**Background**

Contract sprayers and growers with small, steep or wet fields can't take a tractor sprayer in without crushing the crop. They want a six-rotor crop-spraying drone that works through a morning from a pickup, far from mains power, with a crew of one or two. We make light metal and plastic farm equipment and would build it ourselves.

**Goals**

- Carry 16 litres (16 kg) of spray and put out at least 5 litres a minute over a swath of about 4 m.
- Fly eight loads in a row, about four minutes in the air each, with no refuelling, battery change or outside charging.
- Give a total peak thrust of at least twice the take-off weight, for gusts and for pulling out of a descent.
- Let one person take the spray tank away for filling, without tools.
- Fold and unfold by hand, without tools.

**Constraints**

- Take-off mass: 65 kg at most.
- Size across the turning blades: 3.2 m at most.
- Folded, it must fit a pickup bed space of 2.0 x 1.2 m and stand no higher than 1.0 m.
- Standing in stubble, the spray tank and nozzles must be at least 250 mm above the ground.
- Full work on a 35 °C day, in sun, dust, rain and drifting farm chemicals.
- The pilot by radio, and a person beside the machine, must each be able to cut all rotor power. A broken wire in that stop circuit must not stop the rotors in flight.
- Volume: 200 a year.
- Works cost: EUR 9,000 at most, with EUR 80,000 for all tooling.
- We have no composite lay-up, and no one to run one. Engines, motors and electronics are bought.

The designer's answer:

**Eight loads without a charger**

I start with energy, because it settles the mass. Allowing 58 kg at take-off, each of six rotors lifts 95 N in hover. At 3.6 N m and 2,750 rpm that is about 1 kW at each shaft, or 134 A from a 58 V bus with a full tank and 87 A with an empty one. With 7 A for pumps, fans and controls, the mean is about 117 A, or 6.8 kW.

Eight loads of four minutes need 3.6 kWh. Lithium packs at 178 Wh/kg would weigh 20 kg run flat, and 25 kg with a fifth in reserve. A 6 kW petrol generator set weighs 7.4 kg. Radiator, fans and rectifier add 2.2 kg, fuel 2.4 kg and two small packs 3.5 kg, which makes 15.5 kg. I choose the generator.

It gives 103 A. The packs supply the missing 14 A, under 1 Ah a load and about 7.5 Ah over eight, from 12 Ah. They also carry the peaks: six rotors at full thrust take 460 A, and packs and generator together give 523 A.

**A ring with the tank through it**

The spray is the only large mass that changes, so its tank stands almost in the middle, 12 mm off centre. Two side tanks would need a balancing line and twice the couplings. With the engine at one end and packs and radiator at the other, the ends roughly balance.

The opening for the tank decides the frame. Two flat plates with clamped arms would be cut down to narrow strips beside it, weak in twist. I weld a ring of 40 x 50 x 2 mm 6061 box tube, 540 x 332 mm, with two cross beams.

The rotors stand on a circle of 975 mm radius, which leaves 111 mm between neighbouring blade tips. Radial arms would meet the side rails 96 mm from the middle, beside the tank. I let the four long arms leave at 70 degrees instead. They then start 241 mm out, almost in line with the end beams, and their motors still fall on a regular hexagon.

**What full thrust does to an arm**

A rotor's peak is 215 N at 4,200 rpm. On a long arm the lever from rotor to the mouth of the hinge sleeve is 466 mm, so the tube sees 100 N m. A 40 x 1.5 mm tube has a section modulus of 1,680 mm³: 60 MPa, before the arm's own weight relieves it. The 2.5 mm wall of the inner tube takes 138 N m at its welded root, 53 MPa, about half of what 6061 yields at beside a weld.

Bought carbon tubes would take about 0.6 kg off the six outer tubes' 1.4 kg. That is 1 per cent of take-off mass, too little for their higher price under this cost aim. Sawn aluminium stays.

The arm roots taper from a rectangle at the frame to a round socket. That shape suits investment casting in A356, with a wall of about 2.5 mm. Leg sockets and brace tees are cast the same way.

**A fold whose pin carries no thrust**

At the hinge the peak moment is 119 N m. If the 24 mm pin and its ears held the open arm, they would see a couple of about 5 kN, on a 5 mm pin. So the two turned barrels meet face to face, and a collar pulls them together like a union nut: M55 x 2 on the inner barrel, a 45 degree cone on the outer. Over the barrel's 26 mm radius the moment becomes 4.6 kN in the collar. A second ring on the same thread jams it.

To fold, the user loosens the ring, gives the collar four turns and slides it back, 48 mm in all. The arm swings 105 degrees, since just beyond that it meets its neighbour's hinge. The order is fixed: 1, 6, 5 on one side and 4, 3, 2 on the other.

**Rotors**

Each is direct drive, a bought 9616 outrunner on two 6001 bearings. It is rated at 4.2 N m against 3.6 in hover, and peaks at 8.5. The 80 A controller sits under it. One extruded section forms the controller's lid, the tube clamp and the foot for the nozzle lance, so a single die replaces three pieces.

The blades fold on 8 mm shoulder screws. A blade of about 95 g with its centre 0.185 m out pulls 0.095 x 0.185 x 440² = 3.4 kN at full speed, or 28 MPa on its 12 x 10 mm bronze bush. At 2,400 blades a year, injection moulding in PA6-GF30 pays for two moulds. The milled hub holds each screw at both ends.

**Hot engine, cold petrol**

The engine hangs on four bolted-through rubber mounts under a 4 mm cradle. A 20 mm air gap and a tray separate the cradle from the fuel tank. Two 120 mm fans draw air through the radiator and blow it outward, away from the packs. By my estimate that removes 6.3 kW with coolant at 95 °C on a 35 °C day.

**Tanks, covers and sheet**

Both tanks are rotomoulded HDPE with 3 mm walls. At 200 a year blow moulds would take too much of the tooling limit. Rotomoulding won't give a clean thread of 3 mm pitch, so turned neck rings are spin-welded on. The spray tank's shoulders rest on the rails and two spring bolts hold it. A wide rib lets it in one way round only.

The canopies are vacuum-formed ASA, on single-sided tools with draft all round. Decks, trays and hanging panels are laser-cut; the bent ones are 5052, which takes a tight bend.

The legs are two bent 18 mm tube loops, their skids 668 mm apart, braced 200 mm above the ground.

**Wiring and spray lines**

The bus runs in 25 mm² cable through an arming plug with a 400 A slow fuse and a latching contactor to six 80 A fuses. One sleeved harness runs inside each arm. It coils in the outer tube, which gives 36 mm of slack where folding takes 27. One rubber disc grips the harness before the coil, another the connector at its end.

Two radio channels together, or a guarded switch on the machine, trip the contactor and earth the ignition. That switch sits inside the ring of rotors and can't be reached safely while the blades turn, so the person beside the machine carries a hand-held radio stop that reaches 50 m. Its receiver is taped onto the pilot's, under the front canopy, and acts on the same stop line. The contactor latches, and switch and receiver close to stop, so a broken wire there, or a lost signal from the hand-held stop, can't stop a rotor in flight, though it does disable that way of stopping. The manual therefore has each stop tried on the ground before the day's first take-off, with the engine running and the blades still folded in their holders.

Two pumps feed 8 mm tubes under the arms. Each rotor has a lance with two fan tips below it, so I need no boom to fold.

**Building and serving it**

The ring is welded in a jig, drilled for the tube keys and coated. Landing gear, power set and equipment deck are built aside and lifted in from below. Canopies, spray tank, hinges, tubes, motor units and propellers follow. The packs slide out through a hatch once one strap is open. The canopies come off with four thumb screws each, the rear one after its fuel cap.

**Check against the brief**

- 16 litres: met, as the tank holds over 17, with air space above.
- 5 litres a minute: met. Twelve 015 tips pass about 7.1 at 3 bar, and the two pumps are rated at 5 each. The 4 m swath is to be tested.
- Eight loads: not shown yet. Hover takes 7.5 of the packs' 12 Ah, which leaves 8 A over 32 minutes for climbs, turns and the engine's loss of power in heat. If these sum to more, the packs must grow. The 2.4 kg of fuel allows 0.75 kg per kWh; consumption is to be tested.
- Thrust: met for seconds at a time by the motors' peak rating, 1,290 N against 569 N of weight, or 2.3 times. At 65 kg it is 2.02, too close to claim until a rotor's 215 N is measured with low packs.
- Take-off mass: to be confirmed by weighing. The dry budget is 36 kg, but my tally of parts comes nearer 40, which is why I size for 58 at take-off.
- Across the blades: met, 2.81 m of 3.2.
- Folded: met, about 1.69 x 0.97 m of 2.0 x 1.2, and 0.88 m high of 1.0, by hand.
- Tank removal without tools: met. Two hoses uncouple and two bolts draw back.
- Ground clearance: met, 302 mm under the tank's outlets and about 308 under the nozzles, against 250.
- 35 °C: to be tested, as the cooling rests on sums alone. So is sealing against dust, rain and chemicals, and the plastics' life in the sun. The engine's heat to its coolant must first be set against the 6.3 kW.
- Stop circuit: met for cutting, open for a broken wire. The pilot's radio and the hand-held stop each cut all rotor power from outside the blades, and neither a broken signal wire nor a lost hand-held signal stops the rotors in flight. But one 58 V feed serves contactor coils and flight controller alike, and its break would stop the rotors, so both need a second feed. The hand-held stop serves only the person who carries it, so the manual lets nobody near turning rotors without it.
- No composite lay-up: met, no piece needs it.
- Works cost and tooling: not costed. Quotes must be set against EUR 9,000 and 80,000 before release. Stock tube, rotomoulding, vacuum forming and the shared extrusion serve it.

The weak spots are mine. Aluminium arms are heavier than carbon, and their welds and hand-tightened folds need a fatigue test. Hand tightening won't preload a collar to the 4.6 kN of full thrust, so the joint's faces can part slightly there. Hover alone asks for 2.0 kN, so what a hand can give must be worked out, and the collar given a lever if that is less. Pulling the arming plug cuts off packs and generator together; it still needs a latch against shaking out. Folding has to follow its order.

design.py (build123d, millimetres) builds the pieces and their assembly, and ends with product, the parts list, where each made piece names the folder of its shop programs. Its other words: bodies: what moves as one, the first standing still; joins: how the copies of a body hold; joints: a tree, each at 0 in the pose drawn; stops: copies that meet at the end of a range; cables: drawn only; order: each copy with the way it comes from, and how far; show: about six seconds of the product at work; yearly: how many are made in a year; spec: the ratings, loads, sizes and flows of such a product; drives: what moves each axis; tools: tool points with their payload; balances: it walks, flies, swims or balances. Part 1 of 5:

FILE: design.py
import functools
import math

from build123d import *


UP = (Align.CENTER, Align.CENTER, Align.MIN)
CLEAR = {3: 3.4, 4: 4.5, 5: 5.5, 6: 6.6}  # clearance holes
PITCH = {3: 0.5, 4: 0.7, 5: 0.8, 6: 1.0}
SINK = 2.24  # countersunk head over its thread

# ---- Layout. Arms 1 to 6 count counter-clockwise from +x, the engine's end
ARM_Z = 625
ROTOR_CIRCLE = 975
CORNER_HEADING = 70
HEADINGS = [0, CORNER_HEADING, 180 - CORNER_HEADING, 180, 180 + CORNER_HEADING, 360 - CORNER_HEADING]
SHORT_ARM, LONG_ARM = 405, 552  # hinge to rotor axis

# At take-off, 58 kg, each rotor lifts 95 N at 2,750 rpm with 3.6 N m. Its 8.5 N m peak gives 215 N at 4,200 rpm,
# which bends an arm's tube by 55 MPa and the weld at its root by 51. The fold's 119 N m is then 4.6 kN in its collar, 14 MPa, and none on the pin.
# A blade pulls 3.4 kN: 29 MPa on its bush, 17 over its eye and 55 at the eye's bore, half of what moist nylon bears.

FRAME_L, FRAME_W = 540, 332
BEAM_W, BEAM_H, BEAM_WALL, BEAM_R = 40, 50, 2, 3
CROSS_W = 20
FRAME_TOP, FRAME_BOTTOM = ARM_Z + BEAM_H / 2, ARM_Z - BEAM_H / 2
RAIL_Y, END_X = (FRAME_W - BEAM_W) / 2, (FRAME_L - BEAM_W) / 2
CORNER_X = ROTOR_CIRCLE / 2 - (ROTOR_CIRCLE * math.sin(math.radians(60)) - FRAME_W / 2) / math.tan(math.radians(CORNER_HEADING))
CABLE_HOLE, RAIL_PORTS, END_PORTS = 25, {-1: (-170,), 1: (-170, -204)}, (-56, 0, 56)  # each arm's harness has its own way into the frame
NUT_HOLE, NUT_HEAD, NUT_SINK = {4: 6, 5: 7}, 1, 9  # blind rivet nuts; the M5 are countersunk, so that legs and decks seat on the frame
DECK_BOLT_Y = 100
ROOT_WALL, ROOT_SEAT, ROOT_BORE = 2.6, 22, 40.3
MIDDLE_ROOT = [(0, 62, 48, 6), (52, 56, 47.4, 10), (104, 50, 46.6, 15), (156, 46, 45.8, 21.5), (178, 45.4, 45.4, 22.4)]  # x, width, height, corner
CORNER_ROOT = [(-14, 57, 48, 5), (10, 53, 47.6, 7), (34, 49, 46.8, 14), (58, 46, 45.8, 21.5), (80, 45.4, 45.4, 22.4)]

TUBE_D, TUBE_WALL = 40, 1.5
INNER_TUBE_L, INNER_TUBE_WALL = 120, 2.5
TUBE_BORE = 40.1
SLEEVE_D, SOCKET_L, KNUCKLE_L = 46, 70, 86
SOCKET_SEAT, KNUCKLE_SEAT = 25, 30  # tube ends from the hinge plane
BARREL_D, HINGE_BORE, HINGE_ROOM, HINGE_WEB, RELIEF_W = 52, 22, 35, 10, 3
LOCK_THREAD, LOCK_PITCH, LOCK_TO = 55, 2, -14  # M55 x 2 on the socket, for the collar and for the ring that jams it
CONE_X = 18  # the knuckle's 45 degree shoulder, by which the collar draws the joint faces together
PIN_D, PIN_L, PIN_Y = 5, 24, 17.5
EAR_R, EAR_TOP, TONGUE, EAR_PLAY = 5.5, 12, 15, 0.1
EAR_FILLET, EAR_RECESS, PIN_RECESS, FORK_DEPTH = 3.2, 8.4, 3.6, 7
FOLD = 105  # just beyond this a folded arm meets its neighbour's hinge
SEAL_X, SEAL_GROOVE_W, SEAL_GROOVE_D, SEAL_D, SEAL_CORD = 12.5, 2.7, 48.9, 48, 2  # O-ring 48 x 2 on the knuckle
SLIT_W, SLIT_L = 2, 30
SOCKET_KEY_X, KNUCKLE_KEY_X, SLEEVE_KEY, CLAMP_KEY, KEY_PLAY = -51, 60, 3, 4, 0.2  # set screws, M3 and M4, that clock the tubes
HARNESS_D, ARM_PLUG_D, ARM_SOCKET_X, ARM_PLUG_X = 12, 20, (-36, -10), (-18, 4)  # an arm's sleeved leads, and their plug from the rotor axis
GRIP_T, GRIP_PRESS, INNER_GRIP_X, OUTER_GRIP_X = 5, 0.8, -40, -28  # the rubber discs that grip harness and plug
COLLAR_D, COLLAR_FROM, COLLAR_TO, COLLAR_BAND = 60, -22, 26, 13
RING_D, RING_L, RING_BAND = 62, 13, 4
FLUTES, FLUTE_R, FLUTE_DEPTH = 12, 7, 2
BAND_D, BAND_W, BAND_EAR_W, BAND_EAR_Z, BAND_SCREW_Z, BAND_GAP = 52, 12, 18, -35.5, -30, 3
COLLAR_TRAVEL = KNUCKLE_L - BAND_W - COLLAR_TO

# ---- Motor unit, about the rotor axis and the tube's centre line
CASE_FROM, CASE_TO, CASE_W, CASE_CORNER = -72, 48, 62, 4
LID_Z, LID_T, CASE_TOP = 20.5, 3, 42
CASE_WALL, CASE_ROOF = 2, 3
HOOD_TO, HOOD_W, HOOD_TOP = -55, 50, 54
CASE_SCREWS = [(x, y) for x in (-66, 42) for y in (-27.5, 27.5)]
CLAMP_D, CLAMP_FROM, TUBE_END = 48, -38, 14
CLAMP_EAR_W, CLAMP_GAP, CLAMP_SCREW_Z, CLAMP_SCREW_X = 20, 5, -29.5, (-26, 0, 26)
FOOT_FROM, FOOT_TO, FOOT_W, FOOT_Z, FOOT_T = -33, 35, 40, -40, 4
SIDE_SLOT_X, SIDE_SLOT_W, SIDE_SLOT_L = (-17, 24), 4, 15
CLAMP_KEY_X, LENS_KEY_X = (-4, 11), 42
WIRE_PORT_X, WIRE_PORT_D, PHASE_X, PHASE_Y, PHASE_HOLE = 27, 18, -34, (-11, 0, 11), 8
POWER_WIRE, BULLET_L = 5, 8  # silicone wire of 6 mm2
ESC_FROM, ESC_TO, ESC_W, ESC_H = -48, 8, 44, 12
MOTOR_D, MOTOR_H, MAGNET_FROM, MAGNET_TO, RIM_TO = 104, 34, 7, 24, 30
MOTOR_PCD, HUB_PCD, PILOT_D = 45, 31, 12  # four M4 each
HUB_Z = CASE_TOP + MOTOR_H
PIVOT, HUB_W, HUB_T, HUB_POST = 35, 31, 14, 14
HUB_WELL_D, HUB_WELL, PIVOT_SEAT = 42, 3, 3  # for the hub's screws, and for each pivot's shoulder
WASHER_T, BLADE_ROOT_T, BLADE_EYE_R, SHOULDER_D, SHOULDER_L = 1, 10, 18, 8, 20
WAVE_T, WAVE_GAP = 0.5, 0.9  # a DIN 137 A spring washer under each blade keeps its friction
FORK = WAVE_GAP + BLADE_ROOT_T + 2 * WASHER_T
HUB_CAP_T, HUB_CAP_PLATE, HUB_BAR_W, PIVOT_BORE = SHOULDER_L - PIVOT_SEAT - FORK, 3, 16, SHOULDER_D + 0.03
STOW = 2.5  # each stowed blade leans this far toward its mate
# span, leading edge, trailing edge, pitch angle, thickness
BLADE = [(7, 15, -15, 0, 6), (24, 16, -17, 4, 6), (44, 18, -22, 13, 6), (75, 23, -35, 19, 5.2), (110, 29, -45, 18, 4.8), (150, 30, -42, 15, 4.5),
         (220, 25, -34, 11.5, 4), (300, 18, -25, 9, 3.2), (365, 11, -17, 7.5, 2.5), (397, 3, -13, 7, 1.8)]
BUSH_D, BLADE_GROOVE, BLADE_WEB = 12, (11, 14.4), 4.4  # bronze bush 8 x 12 x 10 in each eye, and the eye's coring
BLADE_GATE = 4.5  # square; it stays open until the eye is packed
BLADE_EDGE, BLADE_BORE, CHORD_STEPS = 1, BUSH_D - 0.08, (0, 0.06, 0.16, 0.3, 0.5, 0.75, 1)
LENS_D, LENS_L, LENS_WALL, LENS_SPIGOT, LAMP_Z, LAMP_SCREW_Y, LAMP_BOARD_D = 47, 24, 2.4, 11, 6, 11.5, 32
LAMP_BOARD_T, LAMP_WIRE, LAMP_HOLE = 1.6, 1.8, 2.4
HOLDER_T, HOLDER_AT = 20, {SHORT_ARM: -235, LONG_ARM: -290}
HOLDER_SIDE = [1, 1, -1, 1, -1, -1]  # the side to which each hook opens
HOLDER = [(-66, 124), (66, 124), (66, 30), (32, 20), (8, 15), (8, -15), (68, -15), (60, -42), (28, -52), (-52, -46), (-68, 0)]
HOLDER_WINDOW, HOLDER_WINDOW_Z = (110, 32), 97
HOLDER_BORE, HOLDER_SLIT_Z = 37, 97  # it grips the tube; the blades slip in and out here
ROD_FLANGE, ROD_SCREWS = (48, 40, 4), [(x, y) for x in (-18, 18) for y in (-15, 15)]
ROD_SOCKET_L, ROD_SOCKET_D, ROD_KEY_Z = 56, 23, -86
ROD_D, ROD_WALL, ROD_TOP, ROD_END = 16, 1, -48, -230
ROD_SLOT_Z, ROD_SLOT = -135, (8, 36)
NOZZLE_TURN, NOZZLE_SPREAD = [-20, 30, 60, 0, -60, 0], 33
TIE_X, ROOT_TIE_X, ROOT_TIE_TURN = -128, -100, 40
INNER_TIE_X, INNER_TIE_TURN = {SHORT_ARM: -280, LONG_ARM: -390}, {1: 60, -1: -25}  # turned toward the open side of the holder
UNION_AT, UNION_LEAN = (-62, 0, -85), 40

# ---- Landing gear
LEG_D, LEG_WALL, LEG_BEND = 18, 1.5, 50
LEG_X, LEG_SPLAY = 174, 188
LEG_TOP = FRAME_BOTTOM
LEG_DROP = LEG_TOP - LEG_D / 2
LEG_L = math.sqrt(2 * LEG_SPLAY ** 2 + LEG_DROP ** 2)
LEG_LEAN = math.degrees(math.acos(LEG_DROP / LEG_L))
LEG_CORNER = math.degrees(math.acos(LEG_SPLAY / LEG_L))  # between leg and skid, and between leg and brace
LEG_START, LEG_BOLT_AT, SOCKET_END, LEG_SOCKET_D, LEG_BORE = 9, 25, 36, 24, 18.3  # along the leg
LEG_EAR, LEG_FLANGE, LEG_FLANGE_T = 12, 38, 5
BRACE_D, BRACE_WALL, BRACE_AT, BRACE_BORE = 16, 1, 437, 16.2
TEE_L, TEE_WALL, TEE_BRANCH, TEE_SEAT, TEE_BOLT_AT = 36, 3, 36, 13, 26

# ---- Spray tank, about the middle of its shoulder
TANK_X, TANK_W, TANK_WALL, TANK_EDGE = -12, 170, 3, 8
TANK_CHAMFER = 30
TANK_HEAD = [(-143, 0), (143, 0), (143, 140), (78, 168), (-60, 168), (-143, 122)]  # y, z
TANK_BELLY = [(-120, 20), (-120, -266), (-50, -316), (50, -316), (120, -266), (120, 20)]
TANK_NECK_AT, TANK_NECK_LEAN, TANK_NECK_D, TANK_NECK_L = (-100, 145), 30, 106, 50
TANK_HANDLE, TANK_HANDLE_W, TANK_GRIP = [(-24, 160), (-24, 228), (108, 228), (118, 135)], 30, 30
TANK_RIB_H, TANK_RIB_W, TANK_RIB_END = 5, {-1: 48, 1: 20}, -228  # the wide rib won't pass the far latch, so the tank goes in one way round
TANK_BEADS, BEAD_DEPTH, BEAD_R, BEAD_L = range(-230, -79, 50), 7, 14, 160  # they keep the wide faces within 2 mm of flat
TICK_FROM, TICK_STEP, TICKS, TICK_X, TICK_W, TICK_DEPTH = -244, 27.6, 7, -20, 2, 0.6  # litres, from the second
LATCH_X, LATCH_SCREWS, LATCH_TRAVEL, LATCH_PLAY = {-1: -40, 1: 25}, [(-20, 12), (20, 12)], 8, 0.5  # a spring bolt under each rail
LATCH_H, BOLT_W, BOLT_Z, BOLT_REACH, LATCH_GROOVE = 12, 14, (-10, -2), 12.5, (10, 16)
TANK_OUTLETS, OUTLET_HOLE = [(-52, -20), (52, -20)], 16
CAP_D, CAP_H = 122, 22
CAP_PITCH, CAP_RELIEF, NECK_RING_L, NECK_THREAD_L, NECK_FOOT = 3, 5, 22, 13, 4  # threaded rings, spin-welded on the necks
TANK_PAD, TANK_PLAY = (60, 16, 4), 3.5  # closed-cell nitrile foam; each presses with 16 N
CROSS_X = [TANK_X + s * (TANK_W / 2 + TANK_PLAY + CROSS_W / 2) for s in (-1, 1)]

# ---- Canopies, about the middle of the frame's top: z, inner end, outer end, half width, inner and outer corner
SKIRT, CANOPY_WALL, THUMB_Y, THUMB_Z = 20, 1.8, 169.2, -10
FRONT_CANOPY = [(-SKIRT, 104.6, 274.4, 169.15, 12, 42), (0, 105, 274, 168.8, 12, 42), (24, 106.5, 260, 164, 14, 46), (47, 108, 241, 156, 16, 50),
                (66, 110, 217, 146, 18, 48), (78, 114, 188, 134, 20, 42), (83, 124, 162, 116, 14, 22)]
FRONT_CROWN = [(28, 109, 254, 100, 14, 44), (52, 110.5, 240, 96, 15, 44), (73, 112, 216, 90, 16, 44), (86, 116, 182, 80, 18, 38), (92, 126, 158, 62, 12, 18)]
REAR_CANOPY = [(-SKIRT, 77.6, 267.4, 169.15, 12, 36), (0, 78, 267, 168.8, 12, 36), (25, 79.5, 258, 165, 13, 38), (52, 81.2, 246, 158, 15, 40),
               (74, 84, 234, 150, 17, 42), (85, 88, 223, 140, 19, 42), (89, 96, 209, 126, 18, 36)]
REAR_CROWN = [(58, 84.5, 240, 108, 14, 36), (77, 86.4, 231, 104, 15, 38), (91, 89.5, 221, 97, 17, 38), (96, 94, 211, 88, 17, 34), (99, 101, 199, 76, 14, 28)]
FRONT_SKIRT, REAR_SKIRT = (116, 200), (89, 190)
FRONT_THUMBS, REAR_THUMBS = (131, 182), (103, 172)

# ---- Engine bay
DECK_TOP, DECK_T, DECK_W = FRAME_BOTTOM, 3, 232
FUEL_TRAY_T, CRADLE_DROP, CRADLE_T = 1.5, 20, 4  # tray, air gap and cradle keep the engine's heat from the fuel
CRADLE_TOP = DECK_TOP - FUEL_TRAY_T - CRADLE_DROP
ENGINE_X, CYLINDER_Z = 165, 487
BUFFERS = [(x, y) for x in (-42, 42) for y in (-66, 66)]
BUFFER_D, BUFFER_H, BUFFER_HOLE, BUFFER_SLEEVE, BUFFER_WASHER = 20, 9, 14, 9, (22, 2)  # bolted through: the rubber is only squeezed, and the washer can't pass the cradle
ENGINE_TOP, BUFFER_STACK = CRADLE_TOP - CRADLE_T - BUFFER_H, 2 * BUFFER_H + CRADLE_T
FUEL_X, FUEL_SIZE, FUEL_WALL, FUEL_PAD = 162, (126, 236, 128), 3, 3
FUEL_NECK_X, FUEL_NECK_D, FUEL_NECK_L, FUEL_CAP_D, FUEL_HOLE = -20, 52, 39, 60, 56
FUEL_OUTLET, FUEL_OUTLET_HOLE, FUEL_COCK_ROOM, FUEL_PROBE_L = (0, -90), 8, 28, 110
FUEL_STRAP_Y, STRAP_W, STRAP_T = (-42, 42), 20, 1.5

# ---- Equipment bay
DECK_NOTCH_X, DECK_NOTCH, DECK_NOTCH_R = -136, (26, 24), 8
DECK_HOLE, CLINCH_HOLE = 6, 5.4
BLOCK_X, BLOCK, BLOCK_FEET = -186, (52, 132, 38), [(0, -50), (0, 50)]  # the fuse block
CONTACTOR_X, CONTACTOR, CONTACTOR_FEET = -137, (30, 52, 40), [(-4, -16), (-4, 16)]
MAIN_WIRE, MAIN_X, MAIN_Z = 10, -140, 628  # silicone cable of 25 mm2, and where it crosses the deck
FEED_WIRE, FEED_Y, FEED_Z = 3, -46, 620  # silicone wire of 1.5 mm2 from the contactor's input stud to the board's fuse in the block
SHELF_POSTS, SHELF_LIFT, SHELF_X, SHELF_W = [(x, y) for x in (-220, -126) for y in (-82, 82)], 60, (-248, -118), 180
SHELF_SLOT_X, SHELF_SLOT = -188, (9, 136)
BOARD_X, BOARD_SIZE, BOARD_HOLES, BOARD_LIFT, BOARD_T = -150, (64, 152), [(x, y) for x in (-27, 27) for y in (-71, 71)], 8, 1.6
PACK, PACK_END, PACK_Y, PACK_BLADES = (150, 86, 68), -138, (-43.5, 43.5), (10, 40, 10)  # 355 Wh a litre; they plug in side by side
PACK_SOCKET_Z, PACK_SOCKET_W, PACK_SOCKET_FEET, BLADES_Z, PACK_STRAP_Z = (514, 558), 168, [(-60, 536), (60, 536)], 544, 574
PACKS_W = PACK[1] + PACK_Y[1] - PACK_Y[0]
TRAY_X, TRAY_W, TRAY_DEPTH, TRAY_FLANGE, TRAY_SCREW_X = -192, 80, PACK[2] + 1, 24, (-28, 28)
TRAY_SCREW_Y = PACKS_W / 2 + 16
LIP_W, LIP_END, LIP_RELIEF, SILL_SCREWS = 140, 507, 3, [(-60, 515), (60, 515)]  # the tray's lip holds the fan shroud under its hatch
PANEL_X, PANEL_H, PANEL_W, PANEL_SCREW, PUMP_Z, PUMP_Y = -112, 258, 164, (-126, 40), 460, 44
PUMP_FEET, FILTER_Z, FILTER_FEET = 31, 384, (-36, 25)
SHROUD_X, SHROUD_H, WING_TOP, WINGS = -235, 231, 566, (-152, 186)
HATCH_W, HATCH_H = PACKS_W + 5, TRAY_DEPTH + 1  # the packs slide out here once their strap is open
# The fans draw 600 m3/h, 190 W/K, through the core and blow it outward, away from the packs: 6.3 kW at 95 C on a 35 C day
FAN_Z, FAN_Y, FAN_S, FAN_T, FAN_P, FAN_BORE, FAN_LEAD = 438, 62, 120, 38, 105, 115.6, (104, 513)
RADIATOR, RADIATOR_SCREWS = (52, 268, 132), [(0, FAN_Z - 60), (0, FAN_Z + 60)]  # two flush screws hold it until the fans go on
RECTIFIER_Y, RECTIFIER_Z, RECTIFIER, RECTIFIER_FEET = 156, 465, (34, 60, 170), [(y, z) for y in (-14, 14) for z in (-92, 92)]
PLUG_Y, PLUG_Z, PLUG_FEET, PLUG_LEADS, SWITCH_AT = -142, 505, (-30, 54), (-10, 4), (-106, 550)
SHEET_T, SHEET_R = 2, 2
HANGER_T, HANGER_R, FLANGE = 3, 3, 24  # fan shroud and pump panel
FILLER_X, FILLER_Y, FILLER_SCREWS, FILLER_SCREW_Z, BOTTLE_X, BOTTLE_STRAP_Z = -24, -198, (-52, 4), 628, -91, 587
PUMP_PLATE_AT, SADDLE_AT, SADDLE_H, COOLANT_PUMP_AT = (112, 276), (226, 260), LEG_D / 2, 152  # along the near front leg
PUCK_AT, PUCK_D, PUCK_Z = 90, 56, 60
SPRAY_TEE_AT = 47  # along each leg


def along(at, way):
    """A place whose z points the given way."""
    return Plane(at, z_dir=way).location


def bore(at, way, d, depth, mode=Mode.SUBTRACT):
    """A round hole (or, added, a round boss) in the part being built, from a point the given way."""
    add(along(at, way) * Solid.make_cylinder(d / 2, depth), mode=mode)


def rod(at, way, d, length):
    bore(at, way, d, length, Mode.ADD)


def block(x, y, z, r=0, mode=Mode.ADD, axis=Axis.Z):
    """A box between limits, with its edges along one axis rounded."""
    box = Solid.make_box(x[1] - x[0], y[1] - y[0], z[1] - z[0], Plane((x[0], y[0], z[0])))
    add(box.fillet(r, box.edges().filter_by(axis)) if r else box, mode=mode)


def turned(profile, axis=Axis.Z):
    """A solid of revolution from (radius, position) corners."""
    return Solid.revolve(Face(Wire.make_polygon([(r, 0, s) if axis == Axis.Z else (s, r, 0) for r, s in profile])), 360, axis)


def round_places(diameter, count=4, start=45):
    return [(diameter / 2 * math.cos(a), diameter / 2 * math.sin(a)) for a in (math.radians(start + 360 * k / count) for k in range(count))]


# ================================================================ Ring frame

def leg_screws(sx, sy):
    """One on each side of the leg and one behind its heel."""
    return [(sx * (LEG_X + a * LEG_EAR), sy * (RAIL_Y + b * LEG_EAR)) for a, b in ((1, -1), (-1, 1), (-1, -1))]


def latch_screws(side):
    return [(TANK_X + LATCH_X[side] + x, side * (RAIL_Y - BEAM_W / 2 + y)) for x, y in LATCH_SCREWS]


THUMB_X = [*(-x for x in FRONT_THUMBS), *REAR_THUMBS]


def rail_holes(side):
    """Mouth, direction and diameter of each hole in a side rail; side is -1 for the near one."""
    out, z = side * BEAM_W / 2, -BEAM_H / 2
    holes = [((x, out, BEAM_H / 2 + THUMB_Z), (0, -side, 0), NUT_HOLE[4]) for x in THUMB_X]
    holes += [((x, y - side * RAIL_Y, z), (0, 0, 1), NUT_HOLE[5]) for x, y in leg_screws(-1, side) + leg_screws(1, side) + latch_screws(side)]
    holes += [((sx * round(CORNER_X), out, 0), (0, -side, 0), CABLE_HOLE) for sx in (-1, 1)] + [((x, -out, 0), (0, side, 0), CABLE_HOLE) for x in RAIL_PORTS[side]]
    return holes + [((x, out, FILLER_SCREW_Z - ARM_Z), (0, 1, 0), NUT_HOLE[4]) for x in FILLER_SCREWS if side < 0]


CROSS_BEAM_HOLES = [((s * DECK_BOLT_Y, 0, -BEAM_H / 2), (0, 0, 1), NUT_HOLE[5]) for s in (-1, 1)]
END_BEAM_HOLES = [((0, BEAM_W / 2, 0), (0, -1, 0), CABLE_HOLE), *(((x, -BEAM_W / 2, 0), (0, 1, 0), CABLE_HOLE) for x in END_PORTS), *CROSS_BEAM_HOLES]


def beam(length, width, holes, outer_side=0):
    """Box tube along x, mitred if it has an outer side."""
    with BuildPart() as tube:
        with BuildSketch(Plane.YZ):
            RectangleRounded(width, BEAM_H, BEAM_R)
            RectangleRounded(width - 2 * BEAM_WALL, BEAM_H - 2 * BEAM_WALL, BEAM_R - BEAM_WALL, mode=Mode.SUBTRACT)
        extrude(amount=length / 2, both=True)
        for end in (-1, 1) if outer_side else ():
            split(bisect_by=Plane((end * (length - width) / 2, 0, 0), z_dir=(-end, outer_side, 0)), keep=Keep.TOP)
        for at, way, d in holes:
            if d == NUT_HOLE[5]:
                with Locations(along(at, -Vector(way))):
                    CounterSinkHole(d / 2, NUT_SINK / 2, BEAM_WALL + 0.01, 90)
            else:
                bore(at, way, d, BEAM_WALL + 0.01)
    return tube.part


def make_near_rail():
    return beam(FRAME_L, BEAM_W, rail_holes(-1), -1)


def make_far_rail():
    return beam(FRAME_L, BEAM_W, rail_holes(1), 1)


def make_end_beam():
    return beam(FRAME_W, BEAM_W, END_BEAM_HOLES, 1)


def make_cross_beam():
    return beam(FRAME_W - 2 * BEAM_W, CROSS_W, CROSS_BEAM_HOLES)


def root_loft(rows, wall=0.0, ruled=False):
    with BuildPart() as body:
        for x, width, height, corner in rows:
            with BuildSketch(Plane.YZ.offset(x)):
                RectangleRounded(width - 2 * wall, height - 2 * wall, corner - wall)
        loft(ruled=ruled)
    return body.part


def root_room(rows):
    """The hollow of an arm root, up to the seat of its tube."""
    with BuildPart() as room:
        add(root_loft([(x, w + 0.4, h + 0.4, r + 0.2) for x, w, h, r in rows[:-1]], ROOT_WALL, ruled=True))
        rod((rows[-1][0] - ROOT_SEAT - 4, 0, 0), (1, 0, 0), ROOT_BORE, ROOT_SEAT + 10)
    return room.part


CORNER_FACE = Plane((0, 0, 0), z_dir=(math.sin(math.radians(CORNER_HEADING)), math.cos(math.radians(CORNER_HEADING)), 0))


def make_middle_root():
    with BuildPart() as root:
        add(root_loft(MIDDLE_ROOT))
        add(root_room(MIDDLE_ROOT), mode=Mode.SUBTRACT)
    return root.part


def make_corner_root():
    with BuildPart() as root:
        add(root_loft(CORNER_ROOT))
        add(root_room(CORNER_ROOT), mode=Mode.SUBTRACT)
        split(bisect_by=CORNER_FACE, keep=Keep.TOP)
    return root.part


# ================================================================ Landing gear

LOOP_RISE = math.hypot(LEG_SPLAY, LEG_DROP)
LOOP_TILT = math.degrees(math.atan2(LEG_DROP, LEG_SPLAY))


def loop_point(side, s):
    """The place s down a leg from the frame, in the plane of its loop; the skid lies along x."""
    return (side * (LEG_X + LEG_SPLAY * s / LEG_L), LOOP_RISE * (1 - s / LEG_L), 0)


def make_landing_loop():
    with BuildPart() as loop:
        with BuildLine() as path:
            FilletPolyline(loop_point(-1, LEG_START), loop_point(-1, LEG_L), loop_point(1, LEG_L), loop_point(1, LEG_START), radius=LEG_BEND)
        with BuildSketch(Plane(path.line @ 0, z_dir=path.line % 0)):
            Circle(LEG_D / 2)
            Circle(LEG_D / 2 - LEG_WALL, mode=Mode.SUBTRACT)
        sweep(path=path.line)
        for at, way in loop_holes():
            bore(at - way * LEG_D, way, CLEAR[4], 2 * LEG_D)
    return loop.part


def leg_way(sx, sy):
    return Vector(sx * LEG_SPLAY, sy * LEG_SPLAY, -LEG_DROP) / LEG_L


def leg_point(sx, sy, s):
    return Vector(sx * LEG_X, sy * RAIL_Y, LEG_TOP) + leg_way(sx, sy) * s


NEAR_LOOP = Pos(0, -RAIL_Y - LEG_SPLAY, LEG_D / 2) * Rot(LOOP_TILT, 0, 0)


def loop_holes():
    """Middle and direction of the bolt holes for the sockets and the tees."""
    flat = lambda way: (Rot(-LOOP_TILT, 0, 0) * Pos(way)).position.normalized()
    sockets = [(Vector(loop_point(s, LEG_BOLT_AT)), flat(leg_way(s, -1).cross(Vector(1, s, 0)))) for s in (-1, 1)]
    return sockets + [(Vector(loop_point(s, BRACE_AT)), flat(leg_way(s, -1).cross(Vector(0, 1, 0)))) for s in (-1, 1)]


LEG_LEANING = Rot(0, -LEG_LEAN, 0)  # a socket's bore runs down its own z; this lays its flange level
FLANGE_PLANE = Plane(LEG_LEANING.inverse())
LEG_SCREWS = round_places(2 * LEG_EAR * math.sqrt(2), 4, 90)[:3]


def leg_socket_body():
    with BuildPart() as body:
        rod((0, 0, 10), (0, 0, -1), LEG_SOCKET_D, SOCKET_END + 10)
        split(bisect_by=FLANGE_PLANE, keep=Keep.BOTTOM)
        with BuildSketch(FLANGE_PLANE):
            RectangleRounded(LEG_FLANGE, LEG_FLANGE, 7, rotation=45)
        extrude(amount=-LEG_FLANGE_T)
    return body.part


LEG_SOCKET_HOLES = [*((FLANGE_PLANE.from_local_coords((x, y, 0)), -FLANGE_PLANE.z_dir, CLEAR[5], LEG_FLANGE_T + 2) for x, y in LEG_SCREWS),
                    ((LEG_SOCKET_D / 2, 0, -LEG_BOLT_AT), (-1, 0, 0), CLEAR[4], LEG_SOCKET_D + 2)]


def make_leg_socket():
    with BuildPart() as socket:
        add(leg_socket_body())
        bore((0, 0, -LEG_START), (0, 0, -1), LEG_BORE, SOCKET_END)
        bore((0, 0, 10), (0, 0, -1), LEG_D - 4, SOCKET_END)
        for hole in LEG_SOCKET_HOLES:
            bore(*hole)
    return socket.part


TEE_WAY = Vector(math.sin(math.radians(LEG_CORNER)), -math.cos(math.radians(LEG_CORNER)), 0)  # the leg runs down +y
BRACE_L = 2 * round(leg_point(1, 1, BRACE_AT).Y - TEE_SEAT)


def tee_body():
    with BuildPart() as body:
        rod((0, -TEE_L / 2, 0), (0, 1, 0), LEG_D + 2 * TEE_WALL, TEE_L)
        rod((0, 0, 0), TEE_WAY, BRACE_D + 2 * TEE_WALL, TEE_BRANCH)
    return body.part


def make_brace_tee():
    with BuildPart() as tee:
        add(tee_body())
        bore((0, -TEE_L / 2, 0), (0, 1, 0), LEG_BORE, TEE_L)
        bore((0, 0, 0), TEE_WAY, BRACE_BORE, TEE_BRANCH)
        with Locations((0, 0), TEE_WAY * TEE_BOLT_AT):
            Hole(CLEAR[4] / 2)
    return tee.part


def tube(d, wall, start, end, holes=()):
    """Round tube along x, with holes given by mouth, direction, diameter and depth."""
    with BuildPart() as piece:
        with BuildSketch(Plane.YZ.offset(start)):
            Circle(d / 2)
            Circle(d / 2 - wall, mode=Mode.SUBTRACT)
        extrude(amount=end - start)
        for hole in holes:
            bore(*hole)
    return piece.part


BRACE_HOLES = [((s * (leg_point(1, 1, BRACE_AT).Y - TEE_BOLT_AT), 0, BRACE_D / 2), (0, 0, -1), CLEAR[4], BRACE_D) for s in (-1, 1)]


def make_brace():
    return tube(BRACE_D, BRACE_WALL, -BRACE_L / 2, BRACE_L / 2, BRACE_HOLES)


# ================================================================ Tanks and canopies

NECK_WAY = Vector(0, -math.sin(math.radians(TANK_NECK_LEAN)), math.cos(math.radians(TANK_NECK_LEAN)))
TANK_OPENING = TANK_NECK_D - 16
NECK_TOP = Vector(0, *TANK_NECK_AT) + NECK_WAY * (TANK_NECK_L - NECK_RING_L)


def tank_block(side_view, half_depth, wall):
    """One storey of the tank: its side view, cut to a plan with bevelled corners."""
    with BuildPart() as storey:
        with BuildSketch(Plane.YZ):
            Polygon(*side_view, align=None)
            if wall:
                offset(amount=-wall, kind=Kind.INTERSECTION)
        extrude(amount=TANK_W, both=True)
        with BuildSketch() as plan:
            Rectangle(TANK_W - 2 * wall, 2 * (half_depth - wall) - 0.02)
            chamfer(plan.vertices(), TANK_CHAMFER - 0.586 * wall)
        extrude(amount=400, both=True, mode=Mode.INTERSECT)
        fillet(storey.edges(), TANK_EDGE - wall)
    return storey.part


def blend(body, other, radius):
    """Two bodies as one, with a fillet where they meet."""
    whole = body.fuse(other)
    return whole.fillet(radius, new_edges(body, other, combined=whole))


@functools.cache
def tank_body(wall=0.0):
    """The tank's outside, or with a wall its room."""
    with BuildPart() as handle:
        with BuildLine(Plane.YZ) as path:
            FilletPolyline(*[(y, z - TANK_GRIP / 2) for y, z in TANK_HANDLE], radius=28)
        with BuildSketch(Plane(path.line @ 0, x_dir=(1, 0, 0), z_dir=path.line % 0)):
            RectangleRounded(TANK_HANDLE_W - 2 * wall, TANK_GRIP - 2 * wall, 11 - wall)
        sweep(path=path.line)
    with BuildPart() as neck:
        rod(NECK_TOP - NECK_WAY * (TANK_NECK_L + 3), NECK_WAY, TANK_NECK_D - 2 * wall, TANK_NECK_L + 3 - wall)
    head = tank_block(TANK_HEAD, TANK_HEAD[1][0], wall)
    with BuildPart() as body:
        add(blend(blend(blend(head, neck.part, 0.5 + wall), handle.part, 1 + wall), tank_block(TANK_BELLY, TANK_BELLY[-1][0], wall), 0.5 + wall))
        face = TANK_BELLY[-1][0]
        for side, width in TANK_RIB_W.items():  # a rib down each narrow face, and across it the latch's groove
            rib = Solid.make_box(width - 2 * wall, 30 - 2 * wall, 30 - TANK_RIB_END - 2 * wall, Plane((wall - width / 2, side * (face + TANK_RIB_H - 15) - 15 + wall, TANK_RIB_END + wall)))
            add(rib.fillet(TANK_EDGE - wall, rib.edges()))
            ledge, (deep, high) = BOLT_Z[0] - BEAM_H - LATCH_PLAY, LATCH_GROOVE
            block((-TANK_W, TANK_W), sorted((side * (face - deep - wall), side * (face + 20))), (ledge - wall, ledge + high + wall), 3 + wall, Mode.SUBTRACT, Axis.X)
        for x in (-1, 1):  # beads across the wide faces
            x *= TANK_W / 2 + BEAD_R - BEAD_DEPTH
            for z in TANK_BEADS:
                with BuildSketch(Plane.YZ.offset(x)):
                    with Locations((0, z)):
                        SlotOverall(BEAD_L + 2 * wall, 2 * (BEAD_R + wall))
                    split(bisect_by=Plane.XZ.offset(-z))
                revolve(axis=Axis((x, 0, z), (0, 1, 0)), mode=Mode.SUBTRACT)
                fillet(body.edges(Select.NEW), TANK_EDGE - wall)
        for k in range(0 if wall else TICKS):
            z = TICK_FROM + k * TICK_STEP
            block((-TANK_W, TICK_X), (face - TICK_DEPTH, face + 1), (z - TICK_W / 2, z + TICK_W / 2), mode=Mode.SUBTRACT)
    return body.part


def make_spray_tank():
    with BuildPart() as tank:
        add(tank_body())
        add(tank_body(TANK_WALL), mode=Mode.SUBTRACT)
        bore(NECK_TOP, -NECK_WAY, TANK_OPENING, 6)
        for x, y in TANK_OUTLETS:
            bore((x, y, TANK_BELLY[2][1]), (0, 0, 1), OUTLET_HOLE, 5)
    return tank.part


def on_curve(table, x):
    """A table's row for any value of its first column, on a smooth curve through the rows."""
    i = min(sum(row[0] <= x for row in table[1:]), len(table) - 2)
    before, a, b, after = table[max(i - 1, 0)], table[i], table[i + 1], table[min(i + 2, len(table) - 1)]
    h, t = b[0] - a[0], (x - a[0]) / (b[0] - a[0])
    return [(1 + 2 * t) * (1 - t) ** 2 * p + t * t * (3 - 2 * t) * q + h * t * (1 - t) * ((1 - t) * (q - o) / (b[0] - before[0]) - t * (r - p) / (after[0] - a[0]))
            for o, p, q, r in zip(before, a, b, after)]


def hump(rows, way, wall=0.0):
    """A smooth body through level outlines, or the room inside its wall; way is -1 for the front canopy."""
    steps, top = (1, rows[-1][0]) if len(rows) == 2 else (10, rows[-1][0] - wall)
    with BuildPart() as body:
        for k in range(steps + 1):
            z = rows[0][0] + (top - rows[0][0]) * math.sin(1.3 * k / steps) / math.sin(1.3)
            ball = [(on_curve(rows, z + wall * math.sin(a)), wall * math.cos(a)) for a in (math.radians(d) for d in range(0, 91 if z > 0 else 1, 10))]
            inner, outer, half = max(row[1] + w for row, w in ball), min(row[2] - w for row, w in ball), min(row[3] - w for row, w in ball)
            with BuildSketch(Plane.XY.offset(z)) as level:
                with Locations((way * (inner + outer) / 2, 0)):
                    Rectangle(outer - inner, 2 * half)
                fillet(level.vertices().group_by(Axis.X)[::way][0], ball[0][0][4] - wall)
                fillet([v for v in level.vertices() if abs(way * v.X - outer) < 1e-6], ball[-1][0][5] - wall)
        loft()
    return body.part


@functools.cache
def canopy_body(way, wall=0.0):
    rows, crown = (FRONT_CANOPY, FRONT_CROWN) if way < 0 else (REAR_CANOPY, REAR_CROWN)
    with BuildPart() as body:
        for part in (rows[:2], rows[1:], crown):  # skirt, hump and crown
            add(hump(part, way, wall))
    return body.part


def canopy_holes(way):
    holes = [((way * x, s * 172, THUMB_Z), (0, -s, 0), CLEAR[5], 8) for x in (FRONT_THUMBS if way < 0 else REAR_THUMBS) for s in (-1, 1)]
    return holes + [((FUEL_X + FUEL_NECK_X, 0, REAR_CROWN[-1][0] + 1), (0, 0, -1), FUEL_HOLE, 6)] * (way > 0)


def canopy(way):
    start, end = sorted(way * x for x in (FRONT_SKIRT if way < 0 else REAR_SKIRT))
    with BuildPart() as shell:
        add(canopy_body(way))
        add(canopy_body(way, CANOPY_WALL), mode=Mode.SUBTRACT)
        for x in ((start - 200, start), (end, end + 200)):  # all but the two skirts ends on the frame's top
            block(x, (-200, 200), (-SKIRT - 1, 0), mode=Mode.SUBTRACT)
        for hole in canopy_holes(way):
            bore(*hole)
    return shell.part


def make_front_canopy():
    return canopy(-1)


def make_rear_canopy():
    return canopy(1)


# ================================================================ Propeller

def blade_rows(count=28):
    return [on_curve(BLADE, BLADE[0][0] + (BLADE[-1][0] - BLADE[0][0]) * (k / (count - 1)) ** 1.3) for k in range(count)]


def airfoil(row, hand):
    """Points of back and face from the leading edge; hand is 1 for counter-clockwise."""
    x, lead, trail, pitch, thick = row
    back, face = [], []
    for u in CHORD_STEPS:
        y = lead + (trail - lead) * u
        camber = y * math.tan(math.radians(pitch)) + 0.14 * (lead - trail) * u * (1 - u) * min(pitch / 7, 1)
        half = BLADE_EDGE / 2 + (thick - BLADE_EDGE) / 2 * 2.6 * math.sqrt(u) * (1 - u)
        back.append(Vector(x, hand * y, camber + half))
        face.append(Vector(x, hand * y, camber - half))
    return back, face


def skin_line(points):
    return Edge.make_spline(points, parameters=list(CHORD_STEPS))


@functools.cache
def blade_body(hand):
    sections = []
    for row in blade_rows():
        back, face = airfoil(row, hand)
        sections.append(Wire([skin_line(back), Edge.make_line(back[-1], face[-1]), skin_line(face), Edge.make_line(face[0], back[0])]))
    return Solid.make_loft(sections)


def blade_eye():
    return turned([(0, -BLADE_ROOT_T / 2), (BLADE_EYE_R - 0.2, -BLADE_ROOT_T / 2), (BLADE_EYE_R, 0), (BLADE_EYE_R - 0.2, BLADE_ROOT_T / 2), (0, BLADE_ROOT_T / 2)])


def eye_groove(side):
    """Cores the eye out between its hub and its rim."""
    (inner, outer), top = BLADE_GROOVE, side * (BLADE_ROOT_T / 2 + 1)
    return turned([(inner + 0.1, side * BLADE_WEB / 2), (outer - 0.1, side * BLADE_WEB / 2), (outer, top), (inner, top)])


def blade(hand):
    with BuildPart() as piece:
        add(blade_body(hand))
        add(blade_eye())
        block((-BLADE_EYE_R, 1 - BLADE_EYE_R), *[(-BLADE_GATE / 2, BLADE_GATE / 2)] * 2)  # the gate is trimmed here
        add([eye_groove(1), eye_groove(-1)], mode=Mode.SUBTRACT)
        Hole(BLADE_BORE / 2)
    return piece.part


def make_blade_ccw():
    return blade(1)


def make_blade_cw():
    return blade(-1)


def make_hub_base():
    with BuildPart() as base:
        with BuildSketch():
            SlotCenterToCenter(2 * PIVOT, HUB_W, rotation=90)
        extrude(amount=HUB_T)
        bore((0, 0, HUB_T), (0, 0, -1), HUB_WELL_D, HUB_WELL)
        rod((0, 0, HUB_T - HUB_WELL), (0, 0, 1), HUB_POST, HUB_WELL + FORK)
        bore((0, 0, 0), (0, 0, 1), PILOT_D + 0.1, 3)
        with Locations(*round_places(HUB_PCD)):
            Hole(CLEAR[4] / 2)
        with Locations((0, PIVOT, HUB_T), (0, -PIVOT, HUB_T)):
            CounterBoreHole(3, PIVOT_BORE / 2, PIVOT_SEAT)  # M6
    return base.part


def make_hub_cap():
    with BuildPart() as cap:
        with BuildSketch():
            SlotCenterToCenter(2 * PIVOT, HUB_W - 2, rotation=90)
        extrude(amount=HUB_CAP_PLATE)
        with BuildSketch():
            SlotCenterToCenter(2 * PIVOT, HUB_BAR_W, rotation=90)
        extrude(amount=HUB_CAP_T)
        with Locations((0, PIVOT), (0, -PIVOT)):
            Hole(PIVOT_BORE / 2)
    return cap.part


def holder_outline():
    with BuildSketch() as outline:
        Polygon(*HOLDER[::-1], align=None)
        fillet([v for v in outline.vertices() if abs(v.X) > 10], 9)
        Circle(HOLDER_BORE / 2, mode=Mode.SUBTRACT)
        with Locations((0, HOLDER_WINDOW_Z)):
            RectangleRounded(*HOLDER_WINDOW, 8, mode=Mode.SUBTRACT)
        with Locations((HOLDER_WINDOW[0] / 2, HOLDER_SLIT_Z)):
            Rectangle(30, 1, mode=Mode.SUBTRACT)
    return outline.sketch


def make_blade_holder():
    with BuildPart() as holder:
        extrude(holder_outline(), amount=HOLDER_T, dir=(0, 0, 1))
    return holder.part


# ================================================================ Arm tubes and folding joint, along x from the hinge plane

def key_hole(x, way=(0, 0, -1), wall=TUBE_WALL, key=SLEEVE_KEY):
    return (Vector(x, 0, 0) - Vector(way) * TUBE_D / 2, way, key + KEY_PLAY, wall + 2)


INNER_TUBE_HOLES = [key_hole(SOCKET_KEY_X, wall=INNER_TUBE_WALL)]


def make_inner_tube():
    return tube(TUBE_D, INNER_TUBE_WALL, -SOCKET_SEAT - INNER_TUBE_L, -SOCKET_SEAT, INNER_TUBE_HOLES)


def outer_tube_holes(arm):
    return [key_hole(KNUCKLE_KEY_X), key_hole(arm + CLAMP_KEY_X[0], (0, -1, 0), key=CLAMP_KEY)]


def make_short_tube():
    return tube(TUBE_D, TUBE_WALL, KNUCKLE_SEAT, SHORT_ARM + TUBE_END, outer_tube_holes(SHORT_ARM))


def make_long_tube():
    return tube(TUBE_D, TUBE_WALL, KNUCKLE_SEAT, LONG_ARM + TUBE_END, outer_tube_holes(LONG_ARM))


def grip_outline(wall, held):
    """A disc that is pressed into a tube, with a hole that grips what it holds."""
    with BuildSketch() as outline:
        Circle((TUBE_D + GRIP_PRESS) / 2 - wall)
        Circle((held - GRIP_PRESS) / 2, mode=Mode.SUBTRACT)
    return outline.sketch


def make_inner_cord_grip():
    return plate(grip_outline(INNER_TUBE_WALL, HARNESS_D), GRIP_T)


def make_outer_cord_grip():
    return plate(grip_outline(TUBE_WALL, ARM_PLUG_D), GRIP_T)


def hinge_plan(way, ear=False, recess=0):
    """A hinge half seen along its pin: its face, the bevel that stops the fold, and its ear or the room for the pin or its mate's ear."""
    rise = 20 * math.tan(math.radians(90 - FOLD / 2))
    with BuildSketch() as plan:
        Polygon(*[(way * x, y) for x, y in ((0, -40), (100, -40), (100, PIN_Y + rise), (20, PIN_Y + rise), (0, PIN_Y))][::way], align=None)
        with Locations((0, PIN_Y)):
            if ear:
                Circle(EAR_R)
            if recess:
                Circle(recess, mode=Mode.SUBTRACT)
        if ear:
            fillet([v for v in plan.vertices() if math.hypot(v.X, v.Y - PIN_Y) < EAR_R + 0.01 and way * v.X > -0.01], EAR_FILLET)
    return plan.sketch


def slit(end):
    """Lets a sleeve close on its tube."""
    with BuildSketch(Plane.XY.offset(-15)) as cut:
        with Locations((end, 0)):
            SlotOverall(2 * SLIT_L, SLIT_W)
    return extrude(cut.sketch, amount=-10, mode=Mode.SUBTRACT)


R_SLEEVE, R_BARREL, R_LOCK, R_TUBE, R_HINGE = SLEEVE_D / 2, BARREL_D / 2, LOCK_THREAD / 2, TUBE_BORE / 2, HINGE_BORE / 2
R_ROOM, RING_FROM = HINGE_ROOM / 2, COLLAR_FROM - RING_L


def on_cone(r):
    return r, CONE_X + R_BARREL - r


def hinge_inside(way, length, seat):
    """The seat of the tube, the room behind it and the bore through the joint face."""
    corners = [(R_TUBE + 0.6, length), (R_TUBE, length - 0.6), (R_TUBE, seat), (R_ROOM, seat), (R_ROOM, HINGE_WEB + 4), (R_HINGE, HINGE_WEB), (R_HINGE, -EAR_R)]
    return [(r, way * x) for r, x in corners]


SOCKET_OUTSIDE = [(R_SLEEVE - 0.5, -SOCKET_L), (R_SLEEVE, 0.5 - SOCKET_L), (R_SLEEVE, RING_FROM), (R_LOCK - 1.3, RING_FROM), (R_LOCK, RING_FROM + 1.3), (R_LOCK, LOCK_TO),
                  (R_BARREL, LOCK_TO + 2), (R_BARREL, EAR_R)]
KNUCKLE_OUTSIDE = [(R_SLEEVE - 0.5, KNUCKLE_L), (R_SLEEVE, KNUCKLE_L - 0.5), on_cone(R_SLEEVE), on_cone(R_BARREL), (R_BARREL, -EAR_R)]
SOCKET_INSIDE, KNUCKLE_INSIDE = hinge_inside(-1, SOCKET_L, SOCKET_SEAT), hinge_inside(1, KNUCKLE_L, KNUCKLE_SEAT)
SEAL_GROOVE = (SEAL_GROOVE_D / 2, SEAL_X, SEAL_X + SEAL_GROOVE_W)  # radius, from, to
PIN_BORE = PIN_D - 0.02  # the spring pin is tight in fork and tongue, so a folded arm stays where it is put


def make_fold_socket():
    with BuildPart() as socket:
        extrude(hinge_plan(-1, recess=PIN_RECESS), amount=30, both=True)
        extrude(hinge_plan(-1, ear=True), amount=EAR_TOP, both=True)
        add(turned(SOCKET_OUTSIDE + SOCKET_INSIDE[::-1], Axis.X), mode=Mode.INTERSECT)
        block((-FORK_DEPTH, 10), (0, 30), (-TONGUE / 2 - EAR_PLAY, TONGUE / 2 + EAR_PLAY), mode=Mode.SUBTRACT)
        slit(-SOCKET_L)
        bore((0, PIN_Y, -20), (0, 0, 1), PIN_BORE, 40)
        bore((SOCKET_KEY_X, 0, 15), (0, 0, 1), SLEEVE_KEY, 10)  # M3
    return socket.part


def make_fold_knuckle():
    with BuildPart() as knuckle:
        extrude(hinge_plan(1, recess=EAR_RECESS), amount=30, both=True)
        extrude(hinge_plan(1, ear=True), amount=TONGUE / 2, both=True)
        add(turned(KNUCKLE_OUTSIDE + KNUCKLE_INSIDE[::-1], Axis.X), mode=Mode.INTERSECT)
        add(Plane.YZ * ring(SEAL_GROOVE_D, COLLAR_D, SEAL_GROOVE_W, SEAL_X), mode=Mode.SUBTRACT)
        slit(KNUCKLE_L)
        bore((0, PIN_Y, -20), (0, 0, 1), PIN_BORE, 40)
        bore((KNUCKLE_KEY_X, 0, 15), (0, 0, 1), SLEEVE_KEY, 10)  # M3
    return knuckle.part


R_GUIDE, R_LIP, R_RELIEF, RELIEF_TO = R_BARREL + 0.05, R_SLEEVE + 0.2, R_LOCK + 0.2, LOCK_TO + RELIEF_W
COLLAR_OUTSIDE = [(COLLAR_D / 2 - 0.6, COLLAR_FROM), (COLLAR_D / 2, COLLAR_FROM + 0.6), (COLLAR_D / 2, COLLAR_TO - 6), (COLLAR_D / 2 - 2.4, COLLAR_TO)]
COLLAR_THREAD = [(R_LOCK, COLLAR_FROM), (R_LOCK, LOCK_TO), (R_RELIEF, LOCK_TO), (R_RELIEF, RELIEF_TO)]
COLLAR_INSIDE = [(R_GUIDE + 0.35, RELIEF_TO), (R_GUIDE, RELIEF_TO + 1.5), on_cone(R_GUIDE), on_cone(R_LIP), (R_LIP, COLLAR_TO)]
RING_OUTSIDE = [(RING_D / 2 - 0.6, 0), (RING_D / 2, 0.6), (RING_D / 2, RING_L - 0.6), (RING_D / 2 - 0.6, RING_L)]


def flute_circle(d):
    return 2 * (d / 2 - FLUTE_DEPTH + FLUTE_R)


def fluted(profile, d, start):
    """A ring about z with grip flutes from start upward."""
    with BuildPart() as ring:
        add(turned(profile))
        with BuildSketch(Plane.XY.offset(start)):
            with Locations(*round_places(flute_circle(d), FLUTES, 0)):
                Circle(FLUTE_R)
        extrude(amount=50, mode=Mode.SUBTRACT)
    return ring.part


def make_lock_collar():
    """A union nut: it screws onto the socket and pulls the knuckle by its cone."""
    return fluted(COLLAR_OUTSIDE + (COLLAR_THREAD + COLLAR_INSIDE)[::-1], COLLAR_D, COLLAR_FROM + COLLAR_BAND)


def make_stop_ring():
    """The collar's jam nut, on the same thread."""
    return fluted(RING_OUTSIDE + [(R_LOCK, RING_L), (R_LOCK, 0)], RING_D, RING_BAND)


def clamp_outline():
    with BuildSketch() as outline:
        Circle(BAND_D / 2)
        with Locations((0, BAND_EAR_Z / 2)):
            Rectangle(BAND_EAR_W, -BAND_EAR_Z)
        fillet([v for v in outline.vertices() if BAND_EAR_Z + 1 < v.Y < -10], 4.5)
        fillet(outline.vertices().group_by(Axis.Y)[0], 1.5)
    return outline.sketch


def make_tube_clamp():
    with BuildPart() as clamp:
        with BuildSketch():
            add(clamp_outline())
            Circle(SLEEVE_D / 2 + 0.025, mode=Mode.SUBTRACT)
            with Locations((0, BAND_EAR_Z)):
                Rectangle(BAND_GAP, 40, mode=Mode.SUBTRACT)
        extrude(amount=BAND_W)
        bore((0, BAND_SCREW_Z, BAND_W / 2), (1, 0, 0), CLEAR[4], 15)
        bore((0, BAND_SCREW_Z, BAND_W / 2), (-1, 0, 0), 4, 15)  # M4
    return clamp.part


# ================================================================ Motor unit, about the rotor axis and the tube's centre line

def clamp_section():
    """The extruded profile of the motor clamp: lid of the controller's case, ring, ears and foot."""
    with BuildSketch() as profile:
        Circle(CLAMP_D / 2)
        with Locations((0, LID_Z + LID_T + 5)):
            Rectangle(CASE_W, 10, mode=Mode.SUBTRACT)
        with Locations((0, LID_Z + LID_T / 2)):
            Rectangle(CASE_W, LID_T)
        with Locations((0, (LID_Z + 12) / 2)):
            Rectangle(30, LID_Z - 12)
        with Locations((0, FOOT_Z / 2)):
            Rectangle(CLAMP_EAR_W, -FOOT_Z)
        with Locations((0, FOOT_Z + FOOT_T / 2)):
            Rectangle(FOOT_W, FOOT_T)
        Circle(TUBE_BORE / 2, mode=Mode.SUBTRACT)
    return profile.sketch

def make_motor_clamp():
    with BuildPart() as clamp:
        extrude(Plane.YZ.offset(CASE_FROM) * clamp_section(), amount=CASE_TO - CASE_FROM, dir=(1, 0, 0))
        block((CASE_FROM - 1, CLAMP_FROM), (-40, 40), (FOOT_Z - 1, LID_Z), mode=Mode.SUBTRACT)
        for x in ((CASE_FROM, FOOT_FROM), (FOOT_TO, CASE_TO + 1)):
            block(x, (-40, 40), (FOOT_Z - 1, -CLAMP_D / 2), mode=Mode.SUBTRACT)
        block((CASE_FROM, CASE_TO + 1), (-CLAMP_GAP / 2, CLAMP_GAP / 2), (FOOT_Z - 1, 0), mode=Mode.SUBTRACT)
        with BuildSketch(Plane.XZ):
            with Locations(*[(x, 0) for x in SIDE_SLOT_X]):
                SlotOverall(SIDE_SLOT_L, SIDE_SLOT_W, rotation=90)
        extrude(amount=CLAMP_D / 2 + 1, both=True, mode=Mode.SUBTRACT)
        for x in (*CLAMP_KEY_X, LENS_KEY_X):
            bore((x, -25, 0), (0, 1, 0), CLAMP_KEY, 50)  # M4
        for x in CLAMP_SCREW_X:
            bore((x, 0, CLAMP_SCREW_Z), (0, 1, 0), CLEAR[4], 12)
            bore((x, 0, CLAMP_SCREW_Z), (0, -1, 0), 4, 12)  # M4
        for x, y in ROD_SCREWS:
            bore((x, y, FOOT_Z), (0, 0, 1), 3, FOOT_T)  # M3
        for x, y in CASE_SCREWS:
            bore((x, y, LID_Z), (0, 0, 1), CLEAR[3], LID_T)
        bore((WIRE_PORT_X, 0, 0), (0, 0, 1), WIRE_PORT_D, 30)
    return clamp.part


CASE_FLOOR, CASE_THREAD = LID_Z + LID_T, 9
CASE_MIDDLE, CASE_L = (CASE_FROM + CASE_TO) / 2, CASE_TO - CASE_FROM
HOOD_POCKET = ((CASE_FROM + 3, HOOD_TO - 2.5), (-18, 18))


def case_room():
    with BuildSketch() as room:
        with Locations((CASE_MIDDLE, 0)):
            Rectangle(CASE_L - 2 * CASE_WALL, CASE_W - 2 * CASE_WALL)
        with Locations(*[(CASE_MIDDLE + a * CASE_L / 2, b * CASE_W / 2) for a in (-1, 1) for b in (-1, 1)]):
            Rectangle(22, 17, mode=Mode.SUBTRACT)  # bosses for the lid's screws
        fillet(room.vertices(), 3.2)
    return room.sketch


def make_controller_case():
    with BuildPart() as case:
        block((CASE_FROM, CASE_TO), (-CASE_W / 2, CASE_W / 2), (CASE_FLOOR, CASE_TOP), CASE_CORNER)
        block((CASE_FROM, HOOD_TO), (-HOOD_W / 2, HOOD_W / 2), (CASE_TOP, HOOD_TOP), CASE_CORNER)
        chamfer(case.faces().sort_by(Axis.Z)[-1].edges(), 2)
        extrude(Pos(0, 0, CASE_FLOOR) * case_room(), amount=CASE_TOP - CASE_ROOF - CASE_FLOOR, mode=Mode.SUBTRACT)
        block(*HOOD_POCKET, (CASE_FLOOR, HOOD_TOP - CASE_ROOF), 4.5, Mode.SUBTRACT)
        for x, y in CASE_SCREWS:
            bore((x, y, CASE_FLOOR), (0, 0, 1), 3, CASE_THREAD)  # M3
            bore((x, y, CASE_FLOOR), (0, 0, 1), 2.5, CASE_THREAD + 2.5)
        for x, y in round_places(MOTOR_PCD):
            bore((x, y, CASE_TOP), (0, 0, -1), CLEAR[4], CASE_ROOF)
        bore((0, 0, CASE_TOP), (0, 0, -1), PILOT_D, CASE_ROOF)
        for y in PHASE_Y:
            bore((PHASE_X, y, CASE_TOP), (0, 0, -1), PHASE_HOLE, CASE_ROOF)
    return case.part


LENS_BOSS_D, LENS_PILOT, LENS_KEY_Z = 4.6, 1.8, LENS_KEY_X - CASE_TO


def lens_outside():
    with BuildPart() as dome:
        with BuildSketch(Plane.XZ) as profile:
            Polygon((0, -LENS_SPIGOT), (TUBE_D / 2 - 0.25, -LENS_SPIGOT), (TUBE_D / 2 - 0.05, 0), (LENS_D / 2, 0), (LENS_D / 2 - 0.2, 3), (20.6, 3), (19.4, LENS_L), (0, LENS_L), align=None)
            fillet(profile.vertices().group_by(Axis.Y)[-1].sort_by(Axis.X)[-1], 10)
        revolve(axis=Axis.Z)
    return dome.part


def lens_room():
    with BuildPart() as room:
        with BuildSketch(Plane.XZ) as profile:
            Polygon((0, -LENS_SPIGOT), (17.7, -LENS_SPIGOT), (17.1, LENS_L - LENS_WALL), (0, LENS_L - LENS_WALL), align=None)
            fillet(profile.vertices().group_by(Axis.Y)[-1].sort_by(Axis.X)[-1], 10 - LENS_WALL)
        revolve(axis=Axis.Z)
        for y in (-LAMP_SCREW_Y, LAMP_SCREW_Y):  # posts for the lamp board
            post = turned([(0, LAMP_Z + 8), (LENS_PILOT / 2, LAMP_Z + 8), (LENS_PILOT / 2, LAMP_Z), (LENS_BOSS_D / 2 - 0.15, LAMP_Z), (LENS_BOSS_D / 2 + 0.05, LENS_L), (0, LENS_L)])
            add(Pos(0, y) * post, mode=Mode.SUBTRACT)
    return room.part


LENS_HOLES = [((s * TUBE_D / 2, 0, LENS_KEY_Z), (-s, 0, 0), CLAMP_KEY + KEY_PLAY, 5) for s in (-1, 1)]


def make_lamp_dome():
    with BuildPart() as dome:
        add(lens_outside())
        add(lens_room(), mode=Mode.SUBTRACT)
        for hole in LENS_HOLES:
            bore(*hole)
    return dome.part


def make_lamp_board():
    with BuildPart() as board:
        Cylinder(LAMP_BOARD_D / 2, LAMP_BOARD_T, align=UP)
        with Locations((0, LAMP_SCREW_Y), (0, -LAMP_SCREW_Y)):
            Hole(LAMP_HOLE / 2)
    return board.part


ROD_BORE, ROD_PILOT = ROD_D + 0.2, 2.3
ROD_KEY_HOLE = ((-ROD_SOCKET_D / 2 - 1, 0, ROD_KEY_Z - FOOT_Z), (1, 0, 0), 3, 7)


def rod_socket_body():
    """From the foot of the motor clamp downward."""
    length, width, thick = ROD_FLANGE
    with BuildPart() as socket:
        with BuildSketch():
            RectangleRounded(length, width, 6)
        extrude(amount=-thick, taper=1)
        add(turned([(0, 0), (ROD_SOCKET_D / 2 + 0.6, 0), (ROD_SOCKET_D / 2 - 0.4, -ROD_SOCKET_L), (0, -ROD_SOCKET_L)]))
        for heading in (0, 90, 180, 270):  # gussets
            reach = (width if heading % 180 else length) / 2 - 2
            top, low = (Rot(0, 0, heading) * Pos(0, 0, z) * Wire.make_polygon([(9, -w), (r, -w), (r, w), (9, w)]) for z, r, w in ((1 - thick, reach, 1.6), (-22, ROD_SOCKET_D / 2 - 0.5, 1.2)))
            add(Solid.make_loft([top, low]))
    return socket.part


def rod_socket_pins():
    """The rod's seat, the vent above it and the screw holes."""
    seat = ROD_TOP - FOOT_Z
    return [turned([(0, seat), (ROD_BORE / 2, seat), (ROD_BORE / 2 + 0.43, -ROD_SOCKET_L), (0, -ROD_SOCKET_L)]), turned([(0, 0), (7.2, 0), (7, seat), (0, seat)]),
            *(Pos(x, y, -ROD_FLANGE[2]) * Solid.make_cylinder(CLEAR[3] / 2, ROD_FLANGE[2]) for x, y in ROD_SCREWS)]
